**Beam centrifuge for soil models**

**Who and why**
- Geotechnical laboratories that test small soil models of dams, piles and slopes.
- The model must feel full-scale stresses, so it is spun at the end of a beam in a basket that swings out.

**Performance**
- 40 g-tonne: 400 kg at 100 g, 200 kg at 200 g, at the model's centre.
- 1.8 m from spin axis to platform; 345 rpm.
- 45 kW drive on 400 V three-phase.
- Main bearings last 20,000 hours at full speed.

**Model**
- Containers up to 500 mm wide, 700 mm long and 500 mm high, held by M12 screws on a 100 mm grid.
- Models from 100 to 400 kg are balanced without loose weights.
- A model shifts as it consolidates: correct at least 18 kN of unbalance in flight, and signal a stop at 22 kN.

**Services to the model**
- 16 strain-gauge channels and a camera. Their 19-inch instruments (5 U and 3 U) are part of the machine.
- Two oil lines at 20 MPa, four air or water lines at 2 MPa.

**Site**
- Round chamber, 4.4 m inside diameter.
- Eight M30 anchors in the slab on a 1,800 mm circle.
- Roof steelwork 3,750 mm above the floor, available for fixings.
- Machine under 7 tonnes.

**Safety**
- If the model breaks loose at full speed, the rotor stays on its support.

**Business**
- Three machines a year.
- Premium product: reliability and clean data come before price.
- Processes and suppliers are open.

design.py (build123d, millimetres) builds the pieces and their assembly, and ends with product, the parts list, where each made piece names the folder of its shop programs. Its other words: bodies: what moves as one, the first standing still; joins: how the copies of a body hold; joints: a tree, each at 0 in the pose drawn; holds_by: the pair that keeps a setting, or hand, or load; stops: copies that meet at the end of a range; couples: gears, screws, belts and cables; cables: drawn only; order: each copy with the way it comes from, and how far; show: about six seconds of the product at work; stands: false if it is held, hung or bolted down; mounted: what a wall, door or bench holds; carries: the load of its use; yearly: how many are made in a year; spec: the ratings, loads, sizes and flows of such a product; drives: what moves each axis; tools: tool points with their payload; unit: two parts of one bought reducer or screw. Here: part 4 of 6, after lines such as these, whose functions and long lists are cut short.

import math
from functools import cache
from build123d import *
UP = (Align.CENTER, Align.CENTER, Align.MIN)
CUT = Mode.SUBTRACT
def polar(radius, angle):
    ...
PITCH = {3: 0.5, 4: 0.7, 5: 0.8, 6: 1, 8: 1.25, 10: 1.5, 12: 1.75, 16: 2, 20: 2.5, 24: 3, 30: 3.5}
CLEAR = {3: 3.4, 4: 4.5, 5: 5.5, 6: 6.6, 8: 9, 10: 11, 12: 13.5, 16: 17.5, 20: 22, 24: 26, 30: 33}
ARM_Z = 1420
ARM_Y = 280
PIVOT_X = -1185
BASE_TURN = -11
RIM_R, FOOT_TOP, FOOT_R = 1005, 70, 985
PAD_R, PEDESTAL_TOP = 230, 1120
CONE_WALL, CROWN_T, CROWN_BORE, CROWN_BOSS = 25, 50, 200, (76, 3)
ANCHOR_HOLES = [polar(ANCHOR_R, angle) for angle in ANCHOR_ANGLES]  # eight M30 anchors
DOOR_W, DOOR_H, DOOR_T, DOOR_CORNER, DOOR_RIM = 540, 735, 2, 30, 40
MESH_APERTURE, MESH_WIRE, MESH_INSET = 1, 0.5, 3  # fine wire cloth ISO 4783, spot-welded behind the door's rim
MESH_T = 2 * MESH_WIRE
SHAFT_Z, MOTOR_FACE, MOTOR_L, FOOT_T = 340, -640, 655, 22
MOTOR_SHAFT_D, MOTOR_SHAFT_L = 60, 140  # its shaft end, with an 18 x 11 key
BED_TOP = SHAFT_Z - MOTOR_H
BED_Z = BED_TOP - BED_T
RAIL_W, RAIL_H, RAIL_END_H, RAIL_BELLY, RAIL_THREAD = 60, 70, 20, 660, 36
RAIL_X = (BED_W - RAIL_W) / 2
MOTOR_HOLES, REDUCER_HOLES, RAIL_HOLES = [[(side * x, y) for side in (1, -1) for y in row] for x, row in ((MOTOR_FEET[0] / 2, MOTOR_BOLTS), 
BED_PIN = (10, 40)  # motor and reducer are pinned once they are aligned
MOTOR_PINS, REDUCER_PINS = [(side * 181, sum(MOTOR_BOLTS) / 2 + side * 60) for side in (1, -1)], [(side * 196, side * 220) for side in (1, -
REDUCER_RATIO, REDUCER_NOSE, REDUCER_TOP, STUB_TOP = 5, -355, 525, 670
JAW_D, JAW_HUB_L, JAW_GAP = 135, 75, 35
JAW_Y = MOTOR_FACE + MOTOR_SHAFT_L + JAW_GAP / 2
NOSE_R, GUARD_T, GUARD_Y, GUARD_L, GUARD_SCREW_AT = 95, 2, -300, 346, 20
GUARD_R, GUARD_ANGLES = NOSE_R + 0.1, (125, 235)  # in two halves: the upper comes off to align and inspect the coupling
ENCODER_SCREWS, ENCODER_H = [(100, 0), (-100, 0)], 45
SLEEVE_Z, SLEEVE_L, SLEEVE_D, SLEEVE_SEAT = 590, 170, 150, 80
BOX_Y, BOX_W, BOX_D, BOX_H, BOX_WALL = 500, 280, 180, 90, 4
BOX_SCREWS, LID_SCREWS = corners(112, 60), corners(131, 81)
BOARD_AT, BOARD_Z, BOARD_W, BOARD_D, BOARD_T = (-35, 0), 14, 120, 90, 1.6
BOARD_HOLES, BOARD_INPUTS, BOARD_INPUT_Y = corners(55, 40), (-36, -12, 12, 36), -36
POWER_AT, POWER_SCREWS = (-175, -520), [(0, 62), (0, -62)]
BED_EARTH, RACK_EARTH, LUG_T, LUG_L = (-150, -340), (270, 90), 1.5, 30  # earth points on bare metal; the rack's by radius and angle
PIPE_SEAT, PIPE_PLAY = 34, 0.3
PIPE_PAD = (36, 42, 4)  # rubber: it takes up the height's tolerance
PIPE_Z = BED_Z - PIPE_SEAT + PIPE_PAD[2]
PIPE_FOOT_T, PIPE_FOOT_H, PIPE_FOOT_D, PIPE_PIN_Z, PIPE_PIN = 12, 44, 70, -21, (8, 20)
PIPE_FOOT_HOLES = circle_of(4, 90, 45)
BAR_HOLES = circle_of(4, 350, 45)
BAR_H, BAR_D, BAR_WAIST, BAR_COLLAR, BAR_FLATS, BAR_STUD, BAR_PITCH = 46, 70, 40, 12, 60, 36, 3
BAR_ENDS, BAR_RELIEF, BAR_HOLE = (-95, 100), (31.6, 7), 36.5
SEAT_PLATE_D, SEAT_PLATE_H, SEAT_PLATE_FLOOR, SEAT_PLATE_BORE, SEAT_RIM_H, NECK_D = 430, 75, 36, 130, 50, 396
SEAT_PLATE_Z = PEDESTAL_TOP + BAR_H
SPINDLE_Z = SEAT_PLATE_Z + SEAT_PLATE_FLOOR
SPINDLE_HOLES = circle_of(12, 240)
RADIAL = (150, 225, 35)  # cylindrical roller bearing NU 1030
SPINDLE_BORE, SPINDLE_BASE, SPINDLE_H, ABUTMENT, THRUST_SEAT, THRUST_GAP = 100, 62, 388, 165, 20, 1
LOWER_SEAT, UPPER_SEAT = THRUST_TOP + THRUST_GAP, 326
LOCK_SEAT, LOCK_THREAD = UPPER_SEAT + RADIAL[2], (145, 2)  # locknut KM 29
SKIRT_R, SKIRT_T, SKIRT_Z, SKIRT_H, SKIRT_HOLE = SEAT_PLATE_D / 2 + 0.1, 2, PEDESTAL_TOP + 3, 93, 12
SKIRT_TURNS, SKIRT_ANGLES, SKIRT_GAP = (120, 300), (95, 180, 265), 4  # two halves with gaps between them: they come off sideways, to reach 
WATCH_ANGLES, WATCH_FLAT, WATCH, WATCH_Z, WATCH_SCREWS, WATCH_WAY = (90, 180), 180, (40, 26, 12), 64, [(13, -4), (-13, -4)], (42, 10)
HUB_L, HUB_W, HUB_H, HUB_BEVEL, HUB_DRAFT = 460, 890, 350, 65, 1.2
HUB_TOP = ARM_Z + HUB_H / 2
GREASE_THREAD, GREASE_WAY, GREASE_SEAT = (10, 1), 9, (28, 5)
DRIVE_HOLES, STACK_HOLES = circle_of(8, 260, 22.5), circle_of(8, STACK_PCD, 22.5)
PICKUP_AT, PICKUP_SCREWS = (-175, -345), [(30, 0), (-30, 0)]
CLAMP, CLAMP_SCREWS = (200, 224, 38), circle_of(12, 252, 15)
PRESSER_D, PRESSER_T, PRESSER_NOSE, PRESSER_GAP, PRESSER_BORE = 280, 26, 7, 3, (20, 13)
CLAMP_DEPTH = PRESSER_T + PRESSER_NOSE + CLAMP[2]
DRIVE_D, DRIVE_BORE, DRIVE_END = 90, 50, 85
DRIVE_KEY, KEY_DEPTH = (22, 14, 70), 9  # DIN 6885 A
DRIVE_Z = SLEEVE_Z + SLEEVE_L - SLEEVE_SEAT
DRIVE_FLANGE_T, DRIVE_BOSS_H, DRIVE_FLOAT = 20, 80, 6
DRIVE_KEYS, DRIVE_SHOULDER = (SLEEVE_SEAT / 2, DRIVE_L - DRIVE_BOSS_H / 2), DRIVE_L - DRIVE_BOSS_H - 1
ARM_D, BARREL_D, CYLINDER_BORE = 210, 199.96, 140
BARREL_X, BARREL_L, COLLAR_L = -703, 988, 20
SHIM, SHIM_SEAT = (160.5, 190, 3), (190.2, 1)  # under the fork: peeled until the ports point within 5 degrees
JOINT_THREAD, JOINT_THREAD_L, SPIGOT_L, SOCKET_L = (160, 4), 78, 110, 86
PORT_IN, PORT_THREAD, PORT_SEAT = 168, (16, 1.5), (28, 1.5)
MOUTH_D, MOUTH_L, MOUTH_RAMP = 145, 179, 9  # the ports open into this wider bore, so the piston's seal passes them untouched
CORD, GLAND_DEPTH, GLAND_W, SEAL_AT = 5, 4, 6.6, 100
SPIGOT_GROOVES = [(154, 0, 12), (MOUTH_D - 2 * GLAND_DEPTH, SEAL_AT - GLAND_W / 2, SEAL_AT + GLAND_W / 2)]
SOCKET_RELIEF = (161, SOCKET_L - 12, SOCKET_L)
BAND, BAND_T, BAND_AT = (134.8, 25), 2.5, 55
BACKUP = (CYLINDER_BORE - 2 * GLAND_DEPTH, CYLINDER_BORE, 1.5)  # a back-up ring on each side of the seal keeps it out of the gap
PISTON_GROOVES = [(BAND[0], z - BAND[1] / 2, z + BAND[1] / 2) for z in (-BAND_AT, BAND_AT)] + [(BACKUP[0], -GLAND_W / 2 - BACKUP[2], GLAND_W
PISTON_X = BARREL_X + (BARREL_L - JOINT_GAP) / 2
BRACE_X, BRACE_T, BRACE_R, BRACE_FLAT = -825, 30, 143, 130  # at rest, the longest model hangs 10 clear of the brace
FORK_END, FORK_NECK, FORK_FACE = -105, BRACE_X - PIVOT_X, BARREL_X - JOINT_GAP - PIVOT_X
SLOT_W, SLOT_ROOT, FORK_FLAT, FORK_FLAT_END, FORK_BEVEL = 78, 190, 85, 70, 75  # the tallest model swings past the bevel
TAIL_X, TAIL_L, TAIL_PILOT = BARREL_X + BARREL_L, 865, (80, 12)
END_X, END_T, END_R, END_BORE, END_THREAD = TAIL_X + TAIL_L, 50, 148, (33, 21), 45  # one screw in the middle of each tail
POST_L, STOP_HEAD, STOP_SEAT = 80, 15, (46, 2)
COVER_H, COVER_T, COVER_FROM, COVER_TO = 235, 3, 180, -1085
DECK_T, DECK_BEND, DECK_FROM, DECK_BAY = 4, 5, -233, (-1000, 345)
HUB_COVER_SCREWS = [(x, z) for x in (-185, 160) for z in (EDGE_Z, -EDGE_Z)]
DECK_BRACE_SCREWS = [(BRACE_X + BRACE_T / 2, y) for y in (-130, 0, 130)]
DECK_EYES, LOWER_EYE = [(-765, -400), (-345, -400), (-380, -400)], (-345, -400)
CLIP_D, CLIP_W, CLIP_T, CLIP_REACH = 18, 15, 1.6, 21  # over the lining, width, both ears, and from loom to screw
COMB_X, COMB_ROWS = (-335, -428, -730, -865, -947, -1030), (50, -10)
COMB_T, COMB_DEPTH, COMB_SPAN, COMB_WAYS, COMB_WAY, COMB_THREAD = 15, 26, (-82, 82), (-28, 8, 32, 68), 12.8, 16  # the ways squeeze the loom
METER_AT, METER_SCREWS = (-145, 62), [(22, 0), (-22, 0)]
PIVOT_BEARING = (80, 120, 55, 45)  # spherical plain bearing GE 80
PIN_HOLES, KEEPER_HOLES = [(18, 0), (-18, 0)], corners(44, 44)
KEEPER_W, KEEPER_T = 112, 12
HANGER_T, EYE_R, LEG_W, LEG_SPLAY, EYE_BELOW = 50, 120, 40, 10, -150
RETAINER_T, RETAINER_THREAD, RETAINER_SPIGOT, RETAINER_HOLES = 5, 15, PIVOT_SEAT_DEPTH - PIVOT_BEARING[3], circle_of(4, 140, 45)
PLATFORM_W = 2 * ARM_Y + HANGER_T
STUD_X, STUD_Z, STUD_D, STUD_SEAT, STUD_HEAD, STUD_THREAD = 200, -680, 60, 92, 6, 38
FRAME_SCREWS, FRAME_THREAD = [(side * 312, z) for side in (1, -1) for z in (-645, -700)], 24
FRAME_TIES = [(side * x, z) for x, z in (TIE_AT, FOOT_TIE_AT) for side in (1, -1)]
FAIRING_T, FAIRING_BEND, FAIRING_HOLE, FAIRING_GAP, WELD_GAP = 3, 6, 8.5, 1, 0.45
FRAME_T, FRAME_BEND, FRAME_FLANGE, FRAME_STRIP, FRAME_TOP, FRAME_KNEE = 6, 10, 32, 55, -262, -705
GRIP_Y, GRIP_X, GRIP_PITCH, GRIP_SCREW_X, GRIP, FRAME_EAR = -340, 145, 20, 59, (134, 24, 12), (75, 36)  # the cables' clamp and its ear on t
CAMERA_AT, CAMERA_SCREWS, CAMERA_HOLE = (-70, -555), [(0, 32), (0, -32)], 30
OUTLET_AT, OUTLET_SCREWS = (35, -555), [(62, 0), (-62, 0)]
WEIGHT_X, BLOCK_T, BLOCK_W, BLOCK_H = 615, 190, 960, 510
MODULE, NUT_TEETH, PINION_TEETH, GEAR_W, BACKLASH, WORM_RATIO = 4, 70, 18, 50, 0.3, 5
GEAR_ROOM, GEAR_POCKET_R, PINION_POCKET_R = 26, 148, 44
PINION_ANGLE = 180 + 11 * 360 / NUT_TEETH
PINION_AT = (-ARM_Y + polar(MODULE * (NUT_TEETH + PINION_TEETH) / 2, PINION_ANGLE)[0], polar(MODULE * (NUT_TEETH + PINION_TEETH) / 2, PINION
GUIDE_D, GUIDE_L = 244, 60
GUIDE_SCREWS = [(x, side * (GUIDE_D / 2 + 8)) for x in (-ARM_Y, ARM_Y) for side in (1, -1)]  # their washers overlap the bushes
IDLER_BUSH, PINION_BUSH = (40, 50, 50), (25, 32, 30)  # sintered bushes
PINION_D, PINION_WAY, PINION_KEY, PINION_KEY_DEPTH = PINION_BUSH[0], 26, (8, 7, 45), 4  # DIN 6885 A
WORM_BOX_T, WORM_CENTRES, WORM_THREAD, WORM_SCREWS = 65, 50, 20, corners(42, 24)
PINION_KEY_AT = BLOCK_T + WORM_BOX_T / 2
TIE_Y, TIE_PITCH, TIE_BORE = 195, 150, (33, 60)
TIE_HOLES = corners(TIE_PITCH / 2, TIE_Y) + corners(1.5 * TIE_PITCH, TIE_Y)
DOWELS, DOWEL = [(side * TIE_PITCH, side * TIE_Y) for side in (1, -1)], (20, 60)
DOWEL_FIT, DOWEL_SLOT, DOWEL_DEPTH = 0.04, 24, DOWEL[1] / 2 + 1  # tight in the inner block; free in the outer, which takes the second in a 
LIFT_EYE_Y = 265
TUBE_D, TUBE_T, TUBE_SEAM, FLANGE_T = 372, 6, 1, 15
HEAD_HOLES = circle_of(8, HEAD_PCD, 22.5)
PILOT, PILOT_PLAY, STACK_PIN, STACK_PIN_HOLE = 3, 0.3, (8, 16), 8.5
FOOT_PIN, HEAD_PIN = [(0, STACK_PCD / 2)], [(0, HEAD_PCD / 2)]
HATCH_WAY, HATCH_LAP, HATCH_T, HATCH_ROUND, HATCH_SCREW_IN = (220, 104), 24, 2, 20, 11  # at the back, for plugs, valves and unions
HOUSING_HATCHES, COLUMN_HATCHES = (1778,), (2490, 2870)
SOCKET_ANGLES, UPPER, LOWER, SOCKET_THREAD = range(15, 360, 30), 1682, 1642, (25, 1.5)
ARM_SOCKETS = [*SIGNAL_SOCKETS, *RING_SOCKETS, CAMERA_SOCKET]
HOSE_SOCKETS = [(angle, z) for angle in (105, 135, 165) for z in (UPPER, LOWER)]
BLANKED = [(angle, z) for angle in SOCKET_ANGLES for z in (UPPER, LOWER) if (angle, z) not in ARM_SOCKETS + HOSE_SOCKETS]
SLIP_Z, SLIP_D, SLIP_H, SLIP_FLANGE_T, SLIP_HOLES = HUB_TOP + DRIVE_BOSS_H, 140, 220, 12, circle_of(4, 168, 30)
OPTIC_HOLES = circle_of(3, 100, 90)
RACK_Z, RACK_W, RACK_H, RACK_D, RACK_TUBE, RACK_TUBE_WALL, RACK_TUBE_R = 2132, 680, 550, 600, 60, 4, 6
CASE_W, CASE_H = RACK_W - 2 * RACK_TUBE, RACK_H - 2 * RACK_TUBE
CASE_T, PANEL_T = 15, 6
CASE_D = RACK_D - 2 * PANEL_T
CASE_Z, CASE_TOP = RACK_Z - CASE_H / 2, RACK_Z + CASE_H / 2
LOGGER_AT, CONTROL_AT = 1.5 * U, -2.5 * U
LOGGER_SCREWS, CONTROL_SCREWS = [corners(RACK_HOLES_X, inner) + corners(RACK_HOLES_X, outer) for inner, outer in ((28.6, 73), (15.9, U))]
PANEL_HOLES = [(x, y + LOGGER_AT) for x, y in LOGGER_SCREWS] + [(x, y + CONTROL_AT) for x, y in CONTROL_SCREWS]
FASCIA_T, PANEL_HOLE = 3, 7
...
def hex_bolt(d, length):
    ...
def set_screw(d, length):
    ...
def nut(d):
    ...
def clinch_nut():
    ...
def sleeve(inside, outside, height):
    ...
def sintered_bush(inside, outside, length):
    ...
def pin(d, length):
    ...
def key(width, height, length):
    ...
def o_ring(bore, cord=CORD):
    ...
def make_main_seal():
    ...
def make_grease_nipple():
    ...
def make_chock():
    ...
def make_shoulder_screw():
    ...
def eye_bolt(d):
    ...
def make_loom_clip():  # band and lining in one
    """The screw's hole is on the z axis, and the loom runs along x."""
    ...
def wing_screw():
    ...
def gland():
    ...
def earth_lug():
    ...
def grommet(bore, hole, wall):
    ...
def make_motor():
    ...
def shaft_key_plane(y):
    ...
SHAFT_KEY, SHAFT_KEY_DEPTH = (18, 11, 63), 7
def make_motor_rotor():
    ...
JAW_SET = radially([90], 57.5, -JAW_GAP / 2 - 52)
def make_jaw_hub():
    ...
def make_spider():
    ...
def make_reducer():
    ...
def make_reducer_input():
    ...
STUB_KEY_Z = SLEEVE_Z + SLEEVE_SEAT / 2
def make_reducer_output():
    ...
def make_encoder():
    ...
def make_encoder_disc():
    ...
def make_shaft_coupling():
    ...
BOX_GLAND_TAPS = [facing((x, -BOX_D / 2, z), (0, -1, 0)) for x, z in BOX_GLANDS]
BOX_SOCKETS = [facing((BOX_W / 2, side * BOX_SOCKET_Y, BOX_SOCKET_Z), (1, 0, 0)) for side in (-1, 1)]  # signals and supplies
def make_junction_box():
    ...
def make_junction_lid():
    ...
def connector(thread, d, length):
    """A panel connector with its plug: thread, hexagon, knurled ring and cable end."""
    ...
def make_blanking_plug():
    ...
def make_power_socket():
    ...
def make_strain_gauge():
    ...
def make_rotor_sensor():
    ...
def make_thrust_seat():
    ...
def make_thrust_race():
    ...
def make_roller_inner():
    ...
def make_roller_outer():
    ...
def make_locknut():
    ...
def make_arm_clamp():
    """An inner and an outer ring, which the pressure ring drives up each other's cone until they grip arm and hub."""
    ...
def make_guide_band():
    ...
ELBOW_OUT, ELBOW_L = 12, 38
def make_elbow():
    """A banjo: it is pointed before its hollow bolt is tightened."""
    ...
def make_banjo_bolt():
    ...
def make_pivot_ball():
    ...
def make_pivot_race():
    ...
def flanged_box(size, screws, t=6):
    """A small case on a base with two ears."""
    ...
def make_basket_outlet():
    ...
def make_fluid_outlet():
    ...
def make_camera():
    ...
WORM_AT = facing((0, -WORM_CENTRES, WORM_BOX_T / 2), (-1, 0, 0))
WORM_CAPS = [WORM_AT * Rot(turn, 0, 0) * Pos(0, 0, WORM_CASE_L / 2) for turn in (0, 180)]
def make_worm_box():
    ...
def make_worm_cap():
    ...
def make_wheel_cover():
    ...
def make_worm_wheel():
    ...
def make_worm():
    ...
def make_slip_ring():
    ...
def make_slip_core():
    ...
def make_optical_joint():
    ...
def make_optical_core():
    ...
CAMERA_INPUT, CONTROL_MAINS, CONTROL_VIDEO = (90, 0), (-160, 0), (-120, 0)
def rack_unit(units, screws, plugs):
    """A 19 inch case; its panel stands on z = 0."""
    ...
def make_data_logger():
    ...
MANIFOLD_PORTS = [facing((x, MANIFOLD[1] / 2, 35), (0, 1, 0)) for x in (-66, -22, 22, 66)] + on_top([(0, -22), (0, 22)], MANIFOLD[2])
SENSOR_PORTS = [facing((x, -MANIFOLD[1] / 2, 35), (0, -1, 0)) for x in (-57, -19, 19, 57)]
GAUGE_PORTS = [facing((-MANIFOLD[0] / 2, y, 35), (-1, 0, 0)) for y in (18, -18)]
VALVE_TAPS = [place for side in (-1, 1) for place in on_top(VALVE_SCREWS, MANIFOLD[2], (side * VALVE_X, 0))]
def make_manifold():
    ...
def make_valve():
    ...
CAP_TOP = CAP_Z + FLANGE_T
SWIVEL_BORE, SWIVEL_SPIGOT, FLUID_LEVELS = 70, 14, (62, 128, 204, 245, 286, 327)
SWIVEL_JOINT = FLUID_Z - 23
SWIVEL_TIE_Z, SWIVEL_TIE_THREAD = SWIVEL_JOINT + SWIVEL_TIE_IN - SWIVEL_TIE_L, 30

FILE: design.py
def swivel_stator(low, height, ports, closed):
    with BuildPart() as part:
        revolve(half_section([(SWIVEL_D, 0, 3), (SWIVEL_D, height, 3)]))
        with Locations((0, SWIVEL_PAD - 10, height / 2)):
            Box(40, 20, height - 30)
        ring(0, SWIVEL_BORE + 0.1, 0, height - closed, CUT)
        ring(0, 100, 20, 40, CUT)
        for side, levels in ports:
            with Locations(*[(side * 80, 0, z) for z in levels]):
                Cylinder(14, 50, rotation=(0, 90, 0))
            with Locations((side * 112, 0, (levels[0] + levels[-1]) / 2)):
                Cylinder(15, levels[-1] - levels[0] + 44)
            with Locations(facing((side * 112, 0, levels[0] - 5), (side, 0, 0))):  # the cooling water's nipple
                Cylinder(5, 42, align=UP)
        drill([facing((0, -SWIVEL_D / 2, z), (0, -1, 0)) for z in ports[0][1]], 13, 14)
        drill([facing((0, SWIVEL_PAD, z - low), (0, 1, 0)) for z in STAY_SCREWS if low < z < low + height], 12, 21)
    return part.part


def make_oil_joint():
    return swivel_stator(OIL_Z, OIL_H, [(-1, (60, 104))], 0)


def make_fluid_joint():
    header = FLUID_LEVELS[-1] + 22
    with BuildPart() as part:
        add(swivel_stator(FLUID_Z, FLUID_H, [(-1, FLUID_LEVELS), (1, FLUID_LEVELS[2:])], 30))
        with Locations((-112, 0, header)):  # the valve on its header
            add(revolve(half_section([(22, 0), (22, 22), (38, 22, 2), (38, 44, 2), (26, 44), (26, 52), (36, 52, 4), (36, 82, 6), (14, 82), (14, VENT_TOP - FLUID_Z - header, 3)]), mode=Mode.PRIVATE))
        with Locations(facing((-112, 0, header - 10), (-1, 0, 0))):  # the cooling water's outlet
            Cylinder(5, 42, align=UP)
    return part.part


def make_oil_joint_shaft():
    stator, top = OIL_Z - CAP_TOP, SWIVEL_JOINT - CAP_TOP
    with BuildPart() as part:
        revolve(half_section([(CAP_BORE - PILOT_PLAY, -SWIVEL_SPIGOT, 1), (CAP_BORE - PILOT_PLAY, 0), (180, 0), (180, OIL_FLANGE_T, 2), (130, OIL_FLANGE_T), (130, 42, 2), (105, 42), (105, stator - 1), (SWIVEL_BORE, stator - 1), (SWIVEL_BORE, stator + 20.1), (98, stator + 20.1),
                              (98, stator + 39.9), (SWIVEL_BORE, stator + 39.9), (SWIVEL_BORE, stator + OIL_H + 1), (SWIVEL_FLANGE[0], stator + OIL_H + 1), (SWIVEL_FLANGE[0], top, 1)]))
        drill(on_top(CAP_HOLES, OIL_FLANGE_T), CLEAR[8], OIL_FLANGE_T)
        drill(underneath(SWIVEL_PORTS, -SWIVEL_SPIGOT), PORT_THREAD[0], 12)
        drill(on_top(PASSAGES, top), PASSAGE_D, top - OIL_FLANGE_T)
        drill(on_top(PASSAGES, top), *PASSAGE_SEAT)
        for port, passage in zip(SWIVEL_PORTS, PASSAGES):
            low, high = Vector(*port, 9 - SWIVEL_SPIGOT), Vector(*passage, OIL_FLANGE_T + 12)
            drill([facing(low, low - high)], PASSAGE_D - 1, (high - low).length)
        seat(on_top(SWIVEL_DOWELS, top), SWIVEL_DOWEL[0] - DOWEL_FIT, SWIVEL_DOWEL[1] / 2)
        drill([Pos(0, 0, top)], CLEAR[16], top)
        drill([Pos(0, 0, SWIVEL_TIE_Z - CAP_TOP)], 26, SWIVEL_TIE_Z - CAP_TOP + SWIVEL_SPIGOT)
    return part.part


def make_fluid_joint_shaft():
    stator, (d, t) = FLUID_Z - SWIVEL_JOINT, SWIVEL_FLANGE
    with BuildPart() as part:
        revolve(half_section([(d, 0, 1), (d, t, 3), (SWIVEL_BORE, t), (SWIVEL_BORE, stator + 20.1), (98, stator + 20.1), (98, stator + 39.9), (SWIVEL_BORE, stator + 39.9), (SWIVEL_BORE, stator + FLUID_H - 32)]))
        for passage, angle, level in zip(underneath(PASSAGES, 0), SWIVEL_ANGLES, FLUID_LEVELS):
            drill([passage], PASSAGE_D, stator + level + PASSAGE_D)
            drill(radially([angle], SWIVEL_BORE / 2, stator + level), PASSAGE_D - 1, SWIVEL_BORE / 2 - passage.position.length)
        seat(underneath(SWIVEL_DOWELS, 0), SWIVEL_DOWEL[0] + DOWEL_FIT, SWIVEL_DOWEL[1] / 2 + 1)
        tap(underneath([(0, 0)], 0), 16, SWIVEL_TIE_THREAD)
    return part.part


# Where the pieces stand


def along_arm(x, y=0):
    """z along the arms toward the counterweight, y up."""
    return Location(Plane((x, y, ARM_Z), (0, 1, 0), (1, 0, 0)))


def across_arm(side, y):
    """At the pivot: z out to that side, y up."""
    return Location(Plane((PIVOT_X, side * y, ARM_Z), (-side, 0, 0), (0, side, 0)))


def within(frames, places, lift=0):
    return [frame * place * Pos(0, 0, lift) for frame in (frames if isinstance(frames, list) else [frames]) for place in places]


def lifted(places, lift):
    return [place * Pos(0, 0, lift) for place in places]


SIDES = (-1, 1)
BASE = Rot(0, 0, BASE_TURN)
BED = BASE * Pos(0, 0, BED_Z)
PIPE_TURN = BASE * Rot(0, 0, -90)
MOTOR = BASE * Pos(0, MOTOR_FACE, SHAFT_Z)
REDUCER = BASE * Pos(0, 0, SHAFT_Z)
JAWS = [BASE * Location(Plane((0, JAW_Y, SHAFT_Z), (side, 0, 0), (0, -side, 0))) for side in SIDES]
ENCODER = BASE * Pos(0, 0, REDUCER_TOP)
BOX = BASE * Pos(0, BOX_Y, BED_TOP)
BOARD = BOX * Pos(*BOARD_AT, BOARD_Z)
POWER = BASE * Pos(*POWER_AT, BED_TOP)
BARS = [BASE * Pos(x, y, PEDESTAL_TOP) * Rot(0, 0, 45 + 90 * k) for k, (x, y) in enumerate(BAR_HOLES)]
SEAT_PLATE = BASE * Pos(0, 0, SEAT_PLATE_Z)
WATCHERS = within(SEAT_PLATE, WATCH_SEATS)
RADIALS = [Pos(0, 0, SPINDLE_Z + z) for z in (LOWER_SEAT, UPPER_SEAT)]
HUB = Pos(0, 0, ARM_Z)
BARRELS = [along_arm(BARREL_X, side * ARM_Y) * Rot(0, 0, 90 + 90 * side) for side in SIDES]
FORKS = [along_arm(PIVOT_X, side * ARM_Y) for side in SIDES]
TAILS = [along_arm(TAIL_X, side * ARM_Y) for side in SIDES]
PISTONS = [along_arm(PISTON_X, side * ARM_Y) for side in SIDES]
BRACE, END_PLATE, WEIGHT = along_arm(BRACE_X), along_arm(END_X), along_arm(WEIGHT_X)
COVERS = [HUB, HUB * Rot(180, 0, 0)]
DECKS = [cover * Pos(0, 0, -COVER_H / 2) for cover in COVERS]
HANGERS = [across_arm(side, ARM_Y) for side in SIDES]
FAIRINGS = [across_arm(side, PLATFORM_W / 2) for side in SIDES]
PLATFORM = Pos(PIVOT_X, 0, ARM_Z)
PINION = WEIGHT * Pos(*PINION_AT) * Rot(0, 0, PINION_ANGLE + 180 + 180 / PINION_TEETH)
WORM_BOX = WEIGHT * Pos(*PINION_AT, BLOCK_T)
RACK_FACES = [Location(Plane((0, side * CASE_D / 2, RACK_Z), (-side, 0, 0), (0, side, 0))) for side in SIDES]
RACK_FRAMES = lifted(RACK_FACES, PANEL_T - RACK_TUBE / 2)
LOGGER, CONTROLLER = [RACK_FACES[0] * Pos(0, z, PANEL_T) for z in (LOGGER_AT, CONTROL_AT)]
BLANK = RACK_FACES[1] * Pos(0, 0, PANEL_T)
VALVE_BLOCK = Pos(0, MANIFOLD_Y, CASE_TOP)
STAY = Location(Plane((0, SWIVEL_PAD + STAY_GAP, 0), (-1, 0, 0), (0, 1, 0)))
OUTLETS = [frame * Pos(*OUTLET_AT, FRAME_T) for frame in FAIRINGS]
CAMERA = FAIRINGS[1] * Pos(*CAMERA_AT, FRAME_T)
METER = BRACE * Pos(*METER_AT, BRACE_T)
PICKUP = HUB * underneath([PICKUP_AT], -HUB_H / 2)[0]
PORT_X = (BARREL_X + PORT_IN, BARREL_X + BARREL_L - PORT_IN)

anchors = within(BASE, on_top(ANCHOR_HOLES, 0))
rail_screws = within(BASE, on_top(RAIL_HOLES, BED_TOP))
chocks = within(BASE, on_top(RAIL_HOLES, FOOT_TOP))
bed_bolts, motor_bolts = [within(BASE, on_top(holes, BED_TOP + FOOT_T)) for holes in (REDUCER_HOLES, MOTOR_HOLES)]
bed_pins = within(BASE, on_top(MOTOR_PINS + REDUCER_PINS, BED_TOP + FOOT_T - BED_PIN[1]))
pipe_foot_screws = within(BED, underneath(PIPE_FOOT_HOLES, -PIPE_FOOT_T))
pipe_pin = within(BED, PIPE_PIN_HOLE, -PIPE_PIN[1])[0]
jaw_set_screws = within(JAWS, radially([90], MOTOR_SHAFT_D / 2 + SHAFT_KEY[1] - SHAFT_KEY_DEPTH + 20, JAW_SET[0].position.Z))
shaft_keys = [REDUCER * Location(shaft_key_plane(JAW_Y + side * (JAW_GAP + JAW_HUB_L) / 2).offset(-SHAFT_KEY_DEPTH)) for side in SIDES]
drive_keys = [Location(Plane((DRIVE_END / 2 - KEY_DEPTH, 0, z), (0, 0, 1), (1, 0, 0))) for z in (STUB_KEY_Z, *(DRIVE_Z + z for z in DRIVE_KEYS))]
encoder_screws = within(ENCODER, on_top(ENCODER_SCREWS, 6))
box_screws = within(BOX, on_top(BOX_SCREWS, BOX_WALL))
board_screws = within(BOARD, on_top(BOARD_HOLES, BOARD_T))
lid_screws = within(BOX, on_top(LID_SCREWS, BOX_H + 6))
power_screws = within(POWER, on_top(POWER_SCREWS, 8))
earth_lugs = [BASE * Pos(*BED_EARTH, BED_TOP) * Rot(0, 0, -90), Pos(*polar(*RACK_EARTH), CASE_Z + CASE_T) * Rot(0, 0, RACK_EARTH[1] + 180),
              FAIRINGS[0] * on_top(CAMERA_SCREWS, FRAME_T, CAMERA_AT)[1] * Rot(0, 0, 20)]
guard_screws = within(REDUCER, GUARD_TAPS, GUARD_R + GUARD_T - NOSE_R)
glands = within(BOX, BOX_GLAND_TAPS)
base_sockets = within(BOX, BOX_SOCKETS)
doors = within(BASE, DOORS)
door_screws = within(BASE, [place * Rot(0, 0, 90) for place in DOOR_SEAT_HOLES], MESH_T + DOOR_T)
spindle_screws = within(SEAT_PLATE, underneath(SPINDLE_HOLES, 0))
gauges = [bar * Pos(0, 0, BAR_H / 2) * Rot(0, 0, 50) for bar in BARS]
bar_nuts = within(BASE, CROWN_BOSSES, CROWN_BOSS[1])
watch_screws = within(WATCHERS, on_top(WATCH_SCREWS, WATCH[2]))
skirts = within(BASE, SKIRTS, SKIRT_Z)
skirt_screws = within(skirts, radially(SKIRT_ANGLES, SKIRT_R + SKIRT_T, SKIRT_SCREW_Z))
drive_screws = on_top(DRIVE_HOLES, HUB_TOP + DRIVE_FLANGE_T)
grease_nipples = within(HUB, GREASE_POINTS)
arm_clamps, pressure_rings = within(HUB, CLAMP_SEATS, -CLAMP_DEPTH), within(HUB, CLAMP_SEATS)
ring_screws = within(pressure_rings, on_top(CLAMP_SCREWS, -PRESSER_BORE[1]))
seals = lifted(FORKS, FORK_FACE + SEAL_AT) + lifted(TAILS, -SEAL_AT)
shims = lifted(FORKS, FORK_FACE)
bands = within(PISTONS, [Pos(0, 0, side * BAND_AT) for side in SIDES])
backup_rings = within(PISTONS, [Rot(turn, 0, 0) for turn in (180, 0)], GLAND_W / 2)
elbows = [Location(Plane((PORT_X[0], side * (ARM_Y - PORT_R), ARM_Z), (1, 0, 0), (0, -side, 0))) for side in SIDES] + [Location(Plane((PORT_X[1], side * (ARM_Y + PORT_R), ARM_Z), (0, 0, 1), (0, side, 0))) for side in SIDES]
brace_set_screws = within(BRACE, BRACE_SETS, BARREL_D / 2 + 40 - BRACE_R)
*end_screws, post_screw = within(END_PLATE, on_top(END_HOLES, END_T - END_BORE[1]))
end_plugs = within(END_PLATE, END_TAPS)
combs = [cover * Location(Plane((x + COMB_T / 2, -cover_y(x), 0), (0, 1, 0), (-1, 0, 0))) * Rot(180, 0, 0) * Pos(0, 0, -COMB_T) for cover in COVERS for x in COMB_X]
comb_screws = within(COVERS, on_cover(COMB_SCREWS))
cover_screws = within(COVERS, on_cover(HUB_COVER_SCREWS + EDGE_SCREWS))
deck_screws = within(DECKS, underneath(DECK_BRACE_SCREWS, 0))
deck_eyes = [Pos(x, y, ARM_Z + COVER_H / 2) * Rot(0, 0, 90 if k else 0) for k, (x, y) in enumerate(DECK_EYES)] + [Pos(*LOWER_EYE, ARM_Z - COVER_H / 2) * Rot(180, 0, 90)]
eye_nuts = [eye * Pos(0, 0, -DECK_T) * Rot(180, 0, 0) for eye in deck_eyes]
loom_clips = within(DECKS[1], CLIP_NUTS)
clip_screws = lifted(loom_clips, CLIP_T)
clinch_nuts = within(within(DECKS, DECK_NUTS) + loom_clips, [Rot(180, 0, 0)], DECK_T)
pivot_spacers, floating_spacers = [within(hanger, [Rot(turn, 0, 0) for turn in (0, 180)], PIVOT_BEARING[2] / 2) for hanger in HANGERS]
retainers = lifted(HANGERS, HANGER_T / 2)
retainer_screws = within(retainers, on_top(RETAINER_HOLES, RETAINER_T))
keepers = lifted(HANGERS, FORK_FLAT)
pin_screws = within(keepers, on_top(PIN_HOLES, KEEPER_T))
keeper_screws = within(keepers, on_top(KEEPER_HOLES, KEEPER_T))
connector_pins = within(FAIRINGS, on_top(STUDS, 0))
frame_screws = within(FAIRINGS, on_top(FRAME_SCREWS + FRAME_TIES, FRAME_T))
ribs = [frame * rib_place(nose) for frame, nose in zip(FAIRINGS, (False, True))]
fairing_screws = within(FAIRINGS, FRAME_TAPS, FAIRING_T)
fitting_screws = within(OUTLETS, on_top(OUTLET_SCREWS, 6)) + within(CAMERA, on_top(CAMERA_SCREWS, 6))
cable_clamps = [frame * Pos(side * GRIP_X, GRIP_Y, FRAME_T) * Rot(90, 0, 0) for side, frame in zip(SIDES, FAIRINGS)]
clamp_screws = within(cable_clamps, GRIP_HOLES)
sensor_screws = within(METER, on_top(METER_SCREWS, 6)) + within(PICKUP, on_top(PICKUP_SCREWS, 6))
guide_bushes = within(WEIGHT, underneath(ARMS, GUIDE_L - BLOCK_T) + on_top(ARMS, BLOCK_T - GUIDE_L))
bush_screws = within(WEIGHT, underneath(GUIDE_SCREWS, -BLOCK_T) + on_top(GUIDE_SCREWS, BLOCK_T))
pinion_bushes = within(WEIGHT, underneath([PINION_AT], -GEAR_ROOM) + on_top([PINION_AT], GEAR_ROOM))
tie_screws = within(WEIGHT, on_top(TIE_HOLES, BLOCK_T - TIE_BORE[1]))
worm_screws = within(WORM_BOX, on_top(WORM_SCREWS, WORM_BOX_T))
lifting_eyes = [Pos(WEIGHT_X + side * BLOCK_T / 2, y, ARM_Z + BLOCK_H / 2) * Rot(0, 0, 45 + 45 * side) for side in SIDES for y in (-LIFT_EYE_Y, LIFT_EYE_Y)]
slip_screws = on_top(SLIP_HOLES, SLIP_Z + SLIP_FLANGE_T)
optic_screws = on_top(OPTIC_HOLES, SLIP_Z + SLIP_H + 6)
stack_screws = on_top(STACK_HOLES, HUB_TOP + FLANGE_T) + on_top(STACK_HOLES, CASE_TOP + FLANGE_T)
head_screws = on_top(HEAD_HOLES, CASE_Z + CASE_T) + on_top(HEAD_HOLES, CAP_TOP)
stack_pins = [pin_at for feet, head in ((HUB_TOP, CASE_Z), (CASE_TOP, CAP_Z)) for pin_at in on_top(FOOT_PIN, feet - PILOT - STACK_PIN[1] / 2) + on_top(HEAD_PIN, head + PILOT - STACK_PIN[1] / 2)]
stack_hatches = hatches(HOUSING_HATCHES + COLUMN_HATCHES)
hatch_screws = hatch_holes(stack_hatches, HATCH_R + HATCH_T)
sockets, bulkheads, blanking_plugs = [[radially([angle], SOCKET_R, z)[0] for angle, z in holes] for holes in (ARM_SOCKETS, HOSE_SOCKETS, BLANKED)]
socket_plates = [Pos(0, 0, SOCKET_PLATE_Z) * Rot(0, 0, angle + 180) for angle in SOCKET_ANGLES]
test_points = within(Pos(0, 0, CASE_TOP + FLANGE_T), BLEED_TAPS) + within(VALVE_BLOCK, GAUGE_PORTS)
rack_rails = within(RACK_FRAMES, [Rot(0, 0, turn) * Pos(0, (RACK_H - RACK_TUBE) / 2) for turn in (0, 180)])
rack_posts = within(RACK_FRAMES, [Rot(0, 0, turn) * Pos(0, (RACK_W - RACK_TUBE) / 2) for turn in (90, 270)])
rack_sides = [Location(Plane((side * (CASE_W / 2 - PANEL_T), 0, RACK_Z), (0, side, 0), (side, 0, 0))) for side in SIDES]
rack_screws = within(LOGGER, on_top(LOGGER_SCREWS, FASCIA_T)) + within(CONTROLLER, on_top(CONTROL_SCREWS, FASCIA_T))
panel_screws = within(BLANK, on_top(PANEL_HOLES, BLANK_T))
manifold_screws = within(VALVE_BLOCK, on_top(MANIFOLD_SCREWS, MANIFOLD[2]))
valve_screws = within(VALVE_BLOCK, VALVE_TAPS, 22)

unions = within(VALVE_BLOCK, MANIFOLD_PORTS) + underneath(SWIVEL_PORTS, CAP_TOP - SWIVEL_SPIGOT)
pressure_sensors = within(VALVE_BLOCK, SENSOR_PORTS)
swivel_screws = on_top(CAP_HOLES, CAP_TOP + OIL_FLANGE_T)
passage_seals, swivel_dowels = on_top(PASSAGES, SWIVEL_JOINT - PASSAGE_SEAT[1] / 2), on_top(SWIVEL_DOWELS, SWIVEL_JOINT - SWIVEL_DOWEL[1] / 2)
stay_bushes = within(STAY, on_top(STAY_BUSHES, 0))
stay_screws = lifted(stay_bushes, -STAY_GAP)
ANCHOR_L, SOCKET_L_OUT, UNION_L, SENSOR_L, TEST_L = 110, 42, 32, 52, 40


def copies(places, shape):
    return [place * shape for place in places]


if __name__ == "__main__":
    assembly = Compound(children=[
        BASE * make_floor_ring(),  # Floor ring-1
        *copies(anchors, pin(30, ANCHOR_L)),  # Anchor stud
        BASE * make_pedestal(),  # Pedestal-1
        *copies(lifted(anchors, FOOT_TOP), sleeve(*WASHERS[30])),  # Anchor washer
        *copies(lifted(anchors, FOOT_TOP + WASHERS[30][2]), nut(30)),  # Anchor nut
        *copies(doors, make_door()),  # Door
        *copies(doors, make_door_mesh()),  # Door mesh
        *copies(door_screws, wing_screw()),  # Door screw
        *copies(chocks, make_chock()),  # Chock
        *copies([BASE * Pos(side * RAIL_X, 0, BED_Z - RAIL_H) for side in SIDES], make_bed_rail()),  # Bed rail
        *copies(lifted(rail_screws, RAIL_WASHER[2]), hex_bolt(16, 110)),  # Rail screw
        *copies(rail_screws, sleeve(*RAIL_WASHER)),  # Rail washer
        BED * make_bed_plate(),  # Bed plate-1
        *copies(bed_bolts + motor_bolts, sleeve(*WASHERS[16])),  # Bed washer
        *copies(lifted(bed_bolts, WASHERS[16][2]), hex_bolt(16, 80)),  # Bed bolt
        *copies(lifted(motor_bolts, WASHERS[16][2]), hex_bolt(16, 45)),  # Motor bolt
        *copies(bed_pins, pin(*BED_PIN)),  # Bed pin
        BED * make_pipe_foot(),  # Pipe foot-1
        *copies(pipe_foot_screws, cap_screw(8, 25)),  # Pipe foot screw
        Pos(0, 0, BED_Z - PIPE_SEAT) * sleeve(*PIPE_PAD),  # Pipe pad-1
        pipe_pin * pin(*PIPE_PIN),  # Pipe pin-1
        PIPE_TURN * Pos(0, 0, PIPE_Z) * make_standpipe(),  # Standpipe-1
        MOTOR * make_motor(),  # Motor-1
        MOTOR * make_motor_rotor(),  # Motor rotor-1
        *copies(JAWS, make_jaw_hub()),  # Coupling hub
        JAWS[0] * make_spider(),  # Coupling spider-1
        *copies(shaft_keys, key(*SHAFT_KEY)),  # Shaft key
        *copies(jaw_set_screws, set_screw(10, 20)),  # Coupling set screw
        *copies(within(REDUCER, GUARDS), make_coupling_guard()),  # Coupling guard
        *copies(guard_screws, cap_screw(6, 12)),  # Guard screw
        REDUCER * make_reducer(),  # Reducer-1
        REDUCER * make_reducer_input(),  # Reducer input-1
        Pos(0, 0, SHAFT_Z) * make_reducer_output(),  # Reducer output-1
        ENCODER * make_encoder(),  # Encoder-1
        ENCODER * make_encoder_disc(),  # Encoder disc-1
        *copies(encoder_screws, cap_screw(6, 16)),  # Encoder screw
        Pos(0, 0, SLEEVE_Z) * make_shaft_coupling(),  # Shaft coupling-1
        *copies(drive_keys, key(*DRIVE_KEY)),  # Drive key
        Pos(0, 0, DRIVE_Z) * make_drive_shaft(),  # Drive shaft-1
        Pos(0, 0, HUB_TOP) * make_drive_flange(),  # Drive flange-1
        *copies(drive_screws, cap_screw(12, 40)),  # Drive flange screw
        BOX * make_junction_box(),  # Junction box-1
        *copies(box_screws, cap_screw(6, 12)),  # Box screw
        BOARD * make_bridge_board(),  # Bridge board-1
        *copies(board_screws, cap_screw(3, 8)),  # Board screw
        *copies(glands, gland()),  # Cable gland
        base_sockets[0] * connector(40, 52, 40),  # Base socket-1
        base_sockets[1] * connector(40, 52, 40),  # Supply socket-1
        BOX * Pos(0, 0, BOX_H) * make_junction_lid(),  # Junction lid-1
        *copies(lid_screws, cap_screw(5, 16)),  # Lid screw
        POWER * make_power_socket(),  # Power socket-1
        *copies(power_screws, cap_screw(6, 16)),  # Power socket screw
        *copies(earth_lugs, earth_lug()),  # Earth lug
        *copies(lifted(earth_lugs, LUG_T), sleeve(*TOOTHED_WASHER)),  # Earth washer
        *copies(lifted(earth_lugs, LUG_T + TOOTHED_WASHER[2]), cap_screw(6, 10)),  # Earth screw
        *copies(BARS, make_gauged_bar()),  # Gauged bar
        *copies(gauges, make_strain_gauge()),  # Strain gauge
        *copies(bar_nuts, sleeve(*WASHERS[BAR_STUD])),  # Bar washer
        *copies(lifted(bar_nuts, WASHERS[BAR_STUD][2]), nut(BAR_STUD)),  # Bar nut
        SEAT_PLATE * make_spindle_plate(),  # Spindle plate-1
        BASE * Pos(0, 0, SPINDLE_Z) * make_spindle(),  # Spindle-1
        *copies(spindle_screws, cap_screw(24, SPINDLE_SCREW_L)),  # Spindle screw
        *copies(WATCHERS, make_rotor_sensor()),  # Rotor sensor
        *copies(watch_screws, cap_screw(4, 20)),  # Rotor sensor screw
        *copies(skirts, make_skirt()),  # Skirt
        *copies(skirt_screws, hex_bolt(10, 12)),  # Skirt screw
        Pos(0, 0, SPINDLE_Z + SPINDLE_BASE) * make_thrust_seat(),  # Thrust bearing seat-1
        Pos(0, 0, SPINDLE_Z + SPINDLE_BASE) * make_thrust_race(),  # Thrust bearing race-1
        *copies(RADIALS, make_roller_inner()),  # Roller bearing inner
        *copies(RADIALS, make_roller_outer()),  # Roller bearing outer
        RADIALS[0] * Pos(0, 0, RADIAL[2]) * make_bearing_spacer(),  # Bearing spacer-1
        Pos(0, 0, SPINDLE_Z + LOCK_SEAT) * make_locknut(),  # Locknut-1
        HUB * make_hub(),  # Hub-1
        HUB * HUB_STOP * hex_bolt(24, 40),  # Stop bolt-1
        HUB * Pos(0, 0, -HUB_H / 2) * make_main_seal(),  # Main seal-1
        *copies(grease_nipples, make_grease_nipple()),  # Grease nipple
        *copies(arm_clamps, make_arm_clamp()),  # Arm clamp
        *copies(pressure_rings, make_pressure_ring()),  # Pressure ring
        *copies(ring_screws, cap_screw(12, 35)),  # Ring screw
        *copies(BARRELS, make_barrel()),  # Arm barrel
        *copies(FORKS, make_fork()),  # Arm fork
        *copies(TAILS, make_tail()),  # Arm tail
        *copies(shims, sleeve(*SHIM)),  # Arm shim
        *copies(PISTONS, make_piston()),  # Balance piston
        *copies(seals, o_ring(SPIGOT_GROOVES[1][0])),  # Seal
        *copies(PISTONS, o_ring(PISTON_GROOVES[2][0])),  # Piston seal
        *copies(backup_rings, sleeve(*BACKUP)),  # Back-up ring
        *copies(bands, make_guide_band()),  # Guide band
        *copies(elbows, make_elbow()),  # Elbow
        *copies(lifted(elbows, 2 * ELBOW_OUT), make_banjo_bolt()),  # Banjo bolt
        BRACE * make_brace(),  # Cross brace-1
        *copies(brace_set_screws, set_screw(12, 40)),  # Brace set screw
        METER * flanged_box((28, 28, 30), METER_SCREWS),  # Accelerometer-1
        PICKUP * flanged_box((46, 40, 45), PICKUP_SCREWS),  # Vibration pickup-1
        *copies(sensor_screws, cap_screw(6, 16)),  # Sensor screw
        END_PLATE * make_end_plate(),  # End plate-1
        *copies(end_screws, cap_screw(20, 55)),  # End plate screw
        *copies(end_plugs, cap_screw(12, 20)),  # End plate plug
        END_PLATE * Pos(0, 0, -POST_L) * make_stop_post(),  # Stop post-1
        post_screw * cap_screw(20, 70),  # Post screw-1
        *copies(COVERS, make_side_cover()),  # Side cover
        *copies(DECKS, make_deck()),  # Deck
        *copies(combs, make_cable_comb()),  # Cable comb
        *copies(comb_screws, button_screw(6, 16)),  # Comb screw
        *copies(cover_screws, button_screw(6, 12)),  # Cover screw
        *copies(deck_screws, button_screw(8, 16)),  # Deck screw
        *copies(deck_eyes, eye_bolt(8)),  # Cable eye
        *copies(eye_nuts, nut(8)),  # Eye nut
        *copies(clinch_nuts, clinch_nut()),  # Clinch nut
        *copies(loom_clips, make_loom_clip()),  # Loom clip
        *copies(clip_screws, button_screw(6, 12)),  # Clip screw
        *copies(HANGERS, make_pivot_pin()),  # Pivot pin
        *copies(pivot_spacers, make_pivot_spacer()),  # Pivot spacer
        *copies(floating_spacers, make_floating_spacer()),  # Floating spacer
        *copies(keepers, make_keeper()),  # Keeper
        *copies(pin_screws, cap_screw(10, 25)),  # Pin screw
        *copies(keeper_screws, cap_screw(10, 25)),  # Keeper screw
        *copies(HANGERS, make_pivot_ball()),  # Pivot bearing ball
        *copies(HANGERS, make_pivot_race()),  # Pivot bearing race
        *copies(HANGERS, make_hanger()),  # Hanger
        *copies(retainers, make_race_retainer()),  # Race retainer
        *copies(retainer_screws, button_screw(6, 16)),  # Retainer screw
        PLATFORM * make_platform(),  # Platform-1
        *copies(connector_pins, make_connector_pin()),  # Connector pin
        *copies(lifted(connector_pins, STUD_HEAD), cap_screw(16, 180)),  # Connector screw
        *copies(FAIRINGS, make_fairing_frame()),  # Fairing frame
        *copies(frame_screws, cap_screw(10, 25)),  # Frame screw
        FAIRINGS[0] * make_tail_fairing(),  # Tail fairing-1
        FAIRINGS[1] * make_nose_fairing(),  # Nose fairing-1
        FAIRINGS[0] * make_tail_skin(),  # Tail skin-1
        FAIRINGS[1] * make_nose_skin(),  # Nose skin-1
        ribs[0] * make_tail_rib(),  # Tail rib-1
        ribs[1] * make_nose_rib(),  # Nose rib-1
        *copies(fairing_screws, button_screw(8, 10)),  # Fairing screw
        OUTLETS[0] * make_basket_outlet(),  # Basket outlet-1
        OUTLETS[1] * make_fluid_outlet(),  # Fluid outlet-1
        CAMERA * make_camera(),  # Camera-1
        *copies(fitting_screws, cap_screw(6, 12)),  # Outlet screw
        cable_clamps[0] * make_cable_clamp(),  # Cable clamp-1
        cable_clamps[1] * make_hose_clamp(),  # Hose clamp-1
        *copies(clamp_screws, cap_screw(6, 30)),  # Cable clamp screw
        WEIGHT * make_inner_block(),  # Inner block-1
        WEIGHT * make_outer_block(),  # Outer block-1
        *copies(guide_bushes, make_guide_bush()),  # Guide bush
        *copies(bush_screws, sleeve(*WIDE_WASHER)),  # Bush washer
        *copies(lifted(bush_screws, WIDE_WASHER[2]), button_screw(8, 16)),  # Bush screw
        *copies(within(WEIGHT, on_top(DOWELS, -DOWEL[1] / 2)), pin(*DOWEL)),  # Block dowel
        *copies(tie_screws, cap_screw(20, 160)),  # Tie screw
        *copies(lifting_eyes, eye_bolt(20)),  # Lifting eye
        *copies(within(WEIGHT, on_top(ARMS, 0)), make_geared_nut()),  # Geared nut
        WEIGHT * Rot(0, 0, 180 / NUT_TEETH) * make_idler(),  # Idler-1
        WEIGHT * Pos(0, 0, -IDLER_BUSH[2] / 2) * sintered_bush(*IDLER_BUSH),  # Idler bush-1
        WEIGHT * make_idler_axle(),  # Idler axle-1
        PINION * make_pinion(),  # Pinion-1
        *copies(pinion_bushes, sintered_bush(*PINION_BUSH)),  # Pinion bush
        PINION * Location(Plane((PINION_D / 2 - PINION_KEY_DEPTH, 0, PINION_KEY_AT), (0, 0, 1), (1, 0, 0))) * key(*PINION_KEY),  # Pinion key-1
        WORM_BOX * make_worm_box(),  # Worm gearbox-1
        *copies(within(WORM_BOX, WORM_CAPS), make_worm_cap()),  # Worm cap
        WORM_BOX * Pos(0, 0, WORM_BOX_T) * make_wheel_cover(),  # Wheel cover-1
        PINION * Pos(0, 0, BLOCK_T) * make_worm_wheel(),  # Worm wheel-1
        WORM_BOX * WORM_AT * make_worm(),  # Worm-1
        *copies(worm_screws, cap_screw(8, 80)),  # Gearbox screw
        Pos(0, 0, SLIP_Z) * make_slip_ring(),  # Slip ring-1
        PIPE_TURN * Pos(0, 0, SLIP_Z) * make_slip_core(),  # Slip ring core-1
        *copies(slip_screws, cap_screw(8, 25)),  # Slip ring screw
        Pos(0, 0, SLIP_Z + SLIP_H) * make_optical_joint(),  # Optical joint-1
        Pos(0, 0, SLIP_Z + SLIP_H) * make_optical_core(),  # Optical joint core-1
        *copies(optic_screws, cap_screw(5, 16)),  # Optical joint screw
        *copies([Pos(0, 0, z - PILOT) for z in (HUB_TOP, CASE_TOP)], make_foot_flange()),  # Foot flange
        *copies([Pos(0, 0, z - FLANGE_T) for z in (CASE_Z, CAP_Z)], make_head_flange()),  # Head flange
        Pos(0, 0, HUB_TOP + FLANGE_T) * make_ring_housing(),  # Ring housing-1
        *copies(stack_screws[:8], cap_screw(12, 35)),  # Housing screw
        *copies(stack_screws[8:], cap_screw(12, 30)),  # Column screw
        *copies(head_screws, cap_screw(10, 30)),  # Flange screw
        *copies(stack_pins, pin(*STACK_PIN)),  # Stack pin
        *copies(stack_hatches, make_hatch()),  # Hatch
        *copies(hatch_screws, button_screw(6, 10)),  # Hatch screw
        *copies(sockets, connector(SOCKET_THREAD[0], 32, SOCKET_L_OUT)),  # Arm socket
        *copies(bulkheads, connector(SOCKET_THREAD[0], 30, SOCKET_L_OUT)),  # Bulkhead union
        *copies(blanking_plugs, make_blanking_plug()),  # Blanking plug
        *copies(socket_plates, make_socket_plate()),  # Socket plate
        Pos(0, 0, CASE_Z) * make_rack_floor(),  # Rack floor-1
        Pos(0, 0, CASE_TOP - CASE_T) * make_rack_roof(),  # Rack roof-1
        *copies(rack_sides, make_rack_side()),  # Rack side
        *copies(RACK_FACES, make_rack_face()),  # Rack face
        *copies(rack_rails, make_rack_rail()),  # Rack rail
        *copies(rack_posts, make_rack_post()),  # Rack post
        *copies(on_top(FLOOR_WAYS, CASE_Z), grommet(20, FLOOR_WAY_D, CASE_T)),  # Grommet
        LOGGER * make_data_logger(),  # Data logger-1
        CONTROLLER * rack_unit(3, CONTROL_SCREWS, [CAMERA_INPUT, CONTROL_MAINS, CONTROL_VIDEO]),  # Camera controller-1
        BLANK * make_blank_panel(),  # Blank panel-1
        *copies(rack_screws, button_screw(6, 12)),  # Rack screw
        *copies(panel_screws, button_screw(6, 20)),  # Panel screw
        VALVE_BLOCK * make_manifold(),  # Manifold-1
        *copies(manifold_screws, cap_screw(8, 80)),  # Manifold screw
        *copies([VALVE_BLOCK * Pos(side * VALVE_X, 0, MANIFOLD[2]) for side in SIDES], make_valve()),  # Balance valve
        *copies(valve_screws, cap_screw(5, 30)),  # Valve screw
        *copies(unions, connector(PORT_THREAD[0], 22, UNION_L)),  # Hose union
        *copies(pressure_sensors, connector(BLEED_THREAD[0], 22, SENSOR_L)),  # Pressure sensor
        Pos(0, 0, CASE_TOP + FLANGE_T) * make_column(),  # Column-1
        *copies(test_points, connector(BLEED_THREAD[0], 19, TEST_L)),  # Test point
        Pos(0, 0, CAP_Z) * make_column_cap(),  # Column cap-1
        Pos(0, 0, CAP_TOP) * make_oil_joint_shaft(),  # Oil joint shaft-1
        Pos(0, 0, OIL_Z) * make_oil_joint(),  # Oil joint-1
        *copies(swivel_screws, cap_screw(8, 35)),  # Oil joint screw
        *copies(passage_seals, o_ring(*PASSAGE_SEAL)),  # Passage seal
        *copies(swivel_dowels, pin(*SWIVEL_DOWEL)),  # Joint dowel
        underneath([(0, 0)], SWIVEL_TIE_Z)[0] * cap_screw(16, SWIVEL_TIE_L),  # Joint tie screw-1
        Pos(0, 0, SWIVEL_JOINT) * make_fluid_joint_shaft(),  # Fluid joint shaft-1
        Pos(0, 0, FLUID_Z) * make_fluid_joint(),  # Fluid joint-1
        STAY * make_roof_stay(),  # Roof stay-1
        *copies(stay_bushes, grommet(STAY_PIN[0], STAY_BUSH_D, STAY_T)),  # Stay bush
        *copies(stay_screws, make_shoulder_screw()),  # Stay screw
    ])


TEAL, STEEL, BRIGHT, BLACK, WHITE, ALLOY = "#1fb0ab paint", "steel", "stainless steel", "black paint", "#eee8ee paint", "aluminium"
S235, S355, CRMO, C45, SHEET_ALLOY = "mild steel S235", "structural steel S355", "alloy steel 42CrMo4", "steel C45", "aluminium 5052-H32"


def made(name, material, finish, **more):
    return {name: {"folder": name.lower().replace(" ", "_"), "material": material, "finish": finish, **more}}


def bought(name, what, finish=None, grams=None, **more):
    return {name: {"bought": what, **({"finish": finish} if finish else {}), **({"grams": grams} if grams else {}), **more}}


def thread(male, d, pitch, place, length):
    """From the place, against its z."""
    return {"male": male, "d": d, "pitch": pitch, "from": list(place.position), "to": list((place * Pos(0, 0, -length)).position)}


def tapped(places, d, length, pitch=None):
    return [thread(False, d, pitch or PITCH[d], place, length) for place in places]


def stud(d, pitch, length, z=0):
    return [thread(True, d, pitch, Pos(0, 0, z), length)]


def named(name, *numbers):
    return [f"{name}-{n}" for n in numbers]


def every(name, count):
    return named(name, *range(1, (count if isinstance(count, int) else len(count)) + 1))


def earth_point(n):
    return [f"Earth {name}-{n}" for name in ("lug", "washer", "screw")]


def put(names, way, travel, **more):
    return {"put": [names] if isinstance(names, str) else names, "from": [round(v, 5) for v in way], "travel": travel, **more}


def carry(names, *moves):
    """The moves lead from its place outward."""
    return {"put": [names] if isinstance(names, str) else names, "path": [[round(v, 3) for v in move] for move in moves]}


def z_of(place):
    return Plane(place).z_dir


def fit(name, places, travel, *numbers):
    """Each copy goes in along its own axis; those that lie alike share a step."""
    steps = {}
    for n in numbers or range(1, len(places) + 1):
        steps.setdefault(tuple(round(v, 4) + 0 for v in z_of(places[n - 1])), []).append(f"{name}-{n}")
    return [put(names, way, travel) for way, names in steps.items()]


def group(name, first, *steps):
    return {"group": name, "steps": [{"put": [first] if isinstance(first, str) else first}, *steps]}


def bed_bolting(bolt, length, washers_before, aside, way_out):
    """Two washers and two bolts from the right, and two from the left."""
    return [carry(named(name, skip + n, skip + n + 1), (0, 0, lift), Plane(BASE).x_dir * side * aside, way_out)
            for name, skip, lift in (("Bed washer", washers_before, 30), (bolt, 0, length)) for n, side in ((1, 1), (3, -1))]


ABOVE, BELOW, TAILWARD, OUTWARD, FRONT, BACK = (0, 0, 1), (0, 0, -1), (1, 0, 0), (-1, 0, 0), (0, -1, 0), (0, 1, 0)
MOTOR_WAY = Plane(BASE).y_dir
THROUGH_ARCH = MOTOR_WAY * -1900
MOTOR_NAME = "induction motor 400 V 45 kW 80 A, four-pole, drip-proof IP23, foot mounted, IEC frame 200M, with low terminal box, 436 high"
REDUCER_NAME = "right-angle bevel reducer 5:1, 45 kW, hollow vertical output"
ENCODER_NAME = "optical hollow-shaft encoder 1024 lines with inverted tracks, bore 100 with clamp ring, 24 V"
COUPLING_NAME = "elastic jaw coupling, size 65, 940 Nm"
THRUST_NAME, RADIAL_NAME, PIVOT_NAME = "thrust ball bearing 51240", "cylindrical roller bearing NU 1030 C3", "spherical plain bearing GE 80 UK-2RS, maintenance-free"

WORM_NAME = "worm gearbox 5:1, light alloy case, hollow output 25, wrench square 14"
SLIP_NAME = "slip ring, 46 x 1 A, 12 x 5 A, 3 video, 500 rpm"
OPTIC_NAME = "fibre-optic rotary joint, 4 channels"
OIL_NAME = "oil rotary joint, 2 balance passages at 6 MPa, 6 through passages, 8 rotor ports, ported flange on top"
FLUID_NAME = "cooled fluid rotary joint, 2 x 20 MPa oil, 4 x 2 MPa air or water, flanged rotor"
BOX_NAME = "die-cast junction box 280 x 180 x 96"

# Screws and nuts on rotor, basket and drive are set with thread-locker. The counterweight's nuts and gears are packed with grease.
# Cut edges that no program breaks, on pieces too large to tumble, are deburred by hand to 0.3 before they are coated or fitted.
# The main bearings are greased at the hub's two nipples; what is too much leaves past the seal's lip.
pieces = {
    **made("Floor ring", S235, "#7a6558 paint"),
    **made("Pedestal", "cast steel", TEAL),
    **made("Door", "steel DC01", TEAL),
    **made("Bed rail", S235, TEAL),
    **made("Bed plate", S235, "#5c3028 paint"),
    **made("Pipe foot", S235, "blackened steel"),
    **made("Standpipe", "stainless steel 304", BRIGHT),
    **made("Drive shaft", CRMO, STEEL),
    **made("Drive flange", CRMO, "blackened steel"),
    **made("Bridge board", "FR4", "green"),
    **made("Gauged bar", CRMO, STEEL, threads=stud(BAR_STUD, BAR_PITCH, -BAR_ENDS[0] - BAR_RELIEF[1], -BAR_RELIEF[1]) + stud(BAR_STUD, BAR_PITCH, BAR_ENDS[1] - BAR_H - BAR_RELIEF[1], BAR_ENDS[1])),
    **made("Spindle plate", CRMO, "blackened steel", threads=tapped(underneath(BAR_HOLES, 0), BAR_STUD, SEAT_PLATE_H, BAR_PITCH)),
    **made("Spindle", CRMO, STEEL, threads=stud(*LOCK_THREAD, SPINDLE_H - LOCK_SEAT - 5, SPINDLE_H)),
    **made("Skirt", "steel DC01", "#1d1518 paint"),
    **made("Bearing spacer", S355, STEEL),
    **made("Hub", "cast steel", TEAL, threads=tapped(GREASE_POINTS, GREASE_THREAD[0], GREASE_TAP, GREASE_THREAD[1])),
    **made("Arm barrel", CRMO, STEEL, threads=tapped([Rot(180, 0, 0), Pos(0, 0, BARREL_L)], JOINT_THREAD[0], SOCKET_RELIEF[1], JOINT_THREAD[1]) + tapped(PORTS, PORT_THREAD[0], PORT_R - MOUTH_D / 2, PORT_THREAD[1])),
    **made("Arm fork", CRMO, "blackened steel", threads=stud(*JOINT_THREAD, JOINT_THREAD_L - 12, FORK_FACE + JOINT_THREAD_L)),
    **made("Arm tail", CRMO, STEEL, threads=stud(*JOINT_THREAD, JOINT_THREAD_L - 12, -12)),
    **made("Balance piston", C45, STEEL),
    **made("Cross brace", S355, "#20302e paint"),
    **made("End plate", S355, TEAL),
    **made("Stop post", "acetal (POM)", "black plastic"),
    **made("Side cover", SHEET_ALLOY, ALLOY),
    **made("Deck", SHEET_ALLOY, ALLOY),
    **made("Cable comb", "aluminium 6061-T6", ALLOY),
    **made("Pivot pin", CRMO, STEEL),
    **made("Pivot spacer", C45, "blackened steel"),
    **made("Keeper", S355, "blackened steel"),
    **made("Hanger", CRMO, "#1c1a16 paint"),
    **made("Platform", "aluminium 7050-T7451", WHITE),
    **made("Connector pin", CRMO, "blackened steel"),
    **made("Fairing frame", S355, BLACK),
    **made("Tail fairing", SHEET_ALLOY, WHITE, inside=BLACK),
    **made("Nose fairing", SHEET_ALLOY, WHITE, inside=BLACK),
    **made("Inner block", S235, TEAL),
    **made("Outer block", S235, TEAL),
    **made("Guide bush", "phosphor bronze", "bronze"),
    **made("Geared nut", "phosphor bronze", "bronze"),
    **made("Idler", C45, STEEL),
    **made("Idler axle", C45, STEEL),
    **made("Pinion", CRMO, STEEL),
    **made("Foot flange", S235, TEAL),
    **made("Head flange", S235, TEAL),
    **made("Ring housing", S235, TEAL, threads=tapped(SOCKET_TAPS, SOCKET_THREAD[0], TUBE_T, SOCKET_THREAD[1])),
    **made("Column", S235, TEAL, threads=tapped(BLEED_TAPS, BLEED_THREAD[0], TUBE_T, BLEED_THREAD[1])),
    **made("Column cap", S235, TEAL),
    **made("Rack floor", S235, TEAL),
    **made("Rack roof", S235, TEAL),
    **made("Rack side", S235, TEAL),
    **made("Rack face", S235, TEAL),
    **made("Rack rail", S235, TEAL),
    **made("Rack post", S235, TEAL),
    **made("Blank panel", S235, TEAL),
    **made("Roof stay", S235, TEAL),
    **made("Coupling guard", "steel DC01", "#16706c paint"),
    **made("Race retainer", C45, "blackened steel"),
    **made("Cable clamp", "aluminium 6061-T6", "black anodised aluminium"),
    **made("Pressure ring", CRMO, "blackened steel"),
    **made("Tail skin", SHEET_ALLOY, WHITE, inside=BLACK),
    **made("Nose skin", SHEET_ALLOY, WHITE, inside=BLACK),
    **made("Tail rib", SHEET_ALLOY, BLACK),
    **made("Nose rib", SHEET_ALLOY, BLACK),
    **made("Hatch", "steel DC01", TEAL),
    **made("Floating spacer", C45, "blackened steel"),
    **made("Hose clamp", "aluminium 6061-T6", "black anodised aluminium"),
    **made("Socket plate", "steel DC01", "#1d1518 paint"),
    **bought("Anchor stud", "anchor stud M30, cast into the slab", STEEL, 600, threads=stud(30, PITCH[30], 60, ANCHOR_L)),  # only the part above the slab
    **bought("Anchor washer", "washer M30 ISO 7089", "#9c4a42 paint", 54),
    **bought("Anchor nut", "hexagon nut M30 ISO 4032", "#9c4a42 paint", 230, threads=tapped([Pos(0, 0, HEXAGONS[30][2])], 30, HEXAGONS[30][2])),
    **bought("Door mesh", f"woven steel wire cloth ISO 4783, aperture {MESH_APERTURE}, wire {MESH_WIRE}, cut from the roll", "#17808c paint", 700, material="steel DC01"),
    **bought("Door screw", "wing screw M10 x 15", "blackened steel", 55, threads=stud(10, PITCH[10], 15)),
    **bought("Chock", "adjustable steel chock M16, 60 across, 20 to 30 high, with spherical washer", "zinc steel", 450),
    **bought("Rail washer", "thick washer M16 DIN 7349", "zinc steel", 48),
    **bought("Bed pin", "coiled spring pin ISO 8748 10 x 40", "blackened steel", 19),
    **bought("Stack pin", "coiled spring pin ISO 8750 8 x 16", "blackened steel", 4),
    **bought("Spindle screw", "socket cap screw M24 x 70 ISO 4762, class 10.9", "blackened steel", 350, threads=stud(24, PITCH[24], SPINDLE_SCREW_L)),
    **bought("Bar washer", "hardened washer M36 ISO 7089, 300 HV", "zinc steel", 92),
    **bought("Bar nut", "hexagon nut M36 x 3 ISO 8673, class 10", "zinc steel", 390, threads=tapped([Pos(0, 0, HEXAGONS[BAR_STUD][2])], BAR_STUD, HEXAGONS[BAR_STUD][2], BAR_PITCH)),
    **bought("Motor", MOTOR_NAME, "#1c9288 paint", 205000),
    **bought("Motor rotor", MOTOR_NAME, STEEL, 85000),
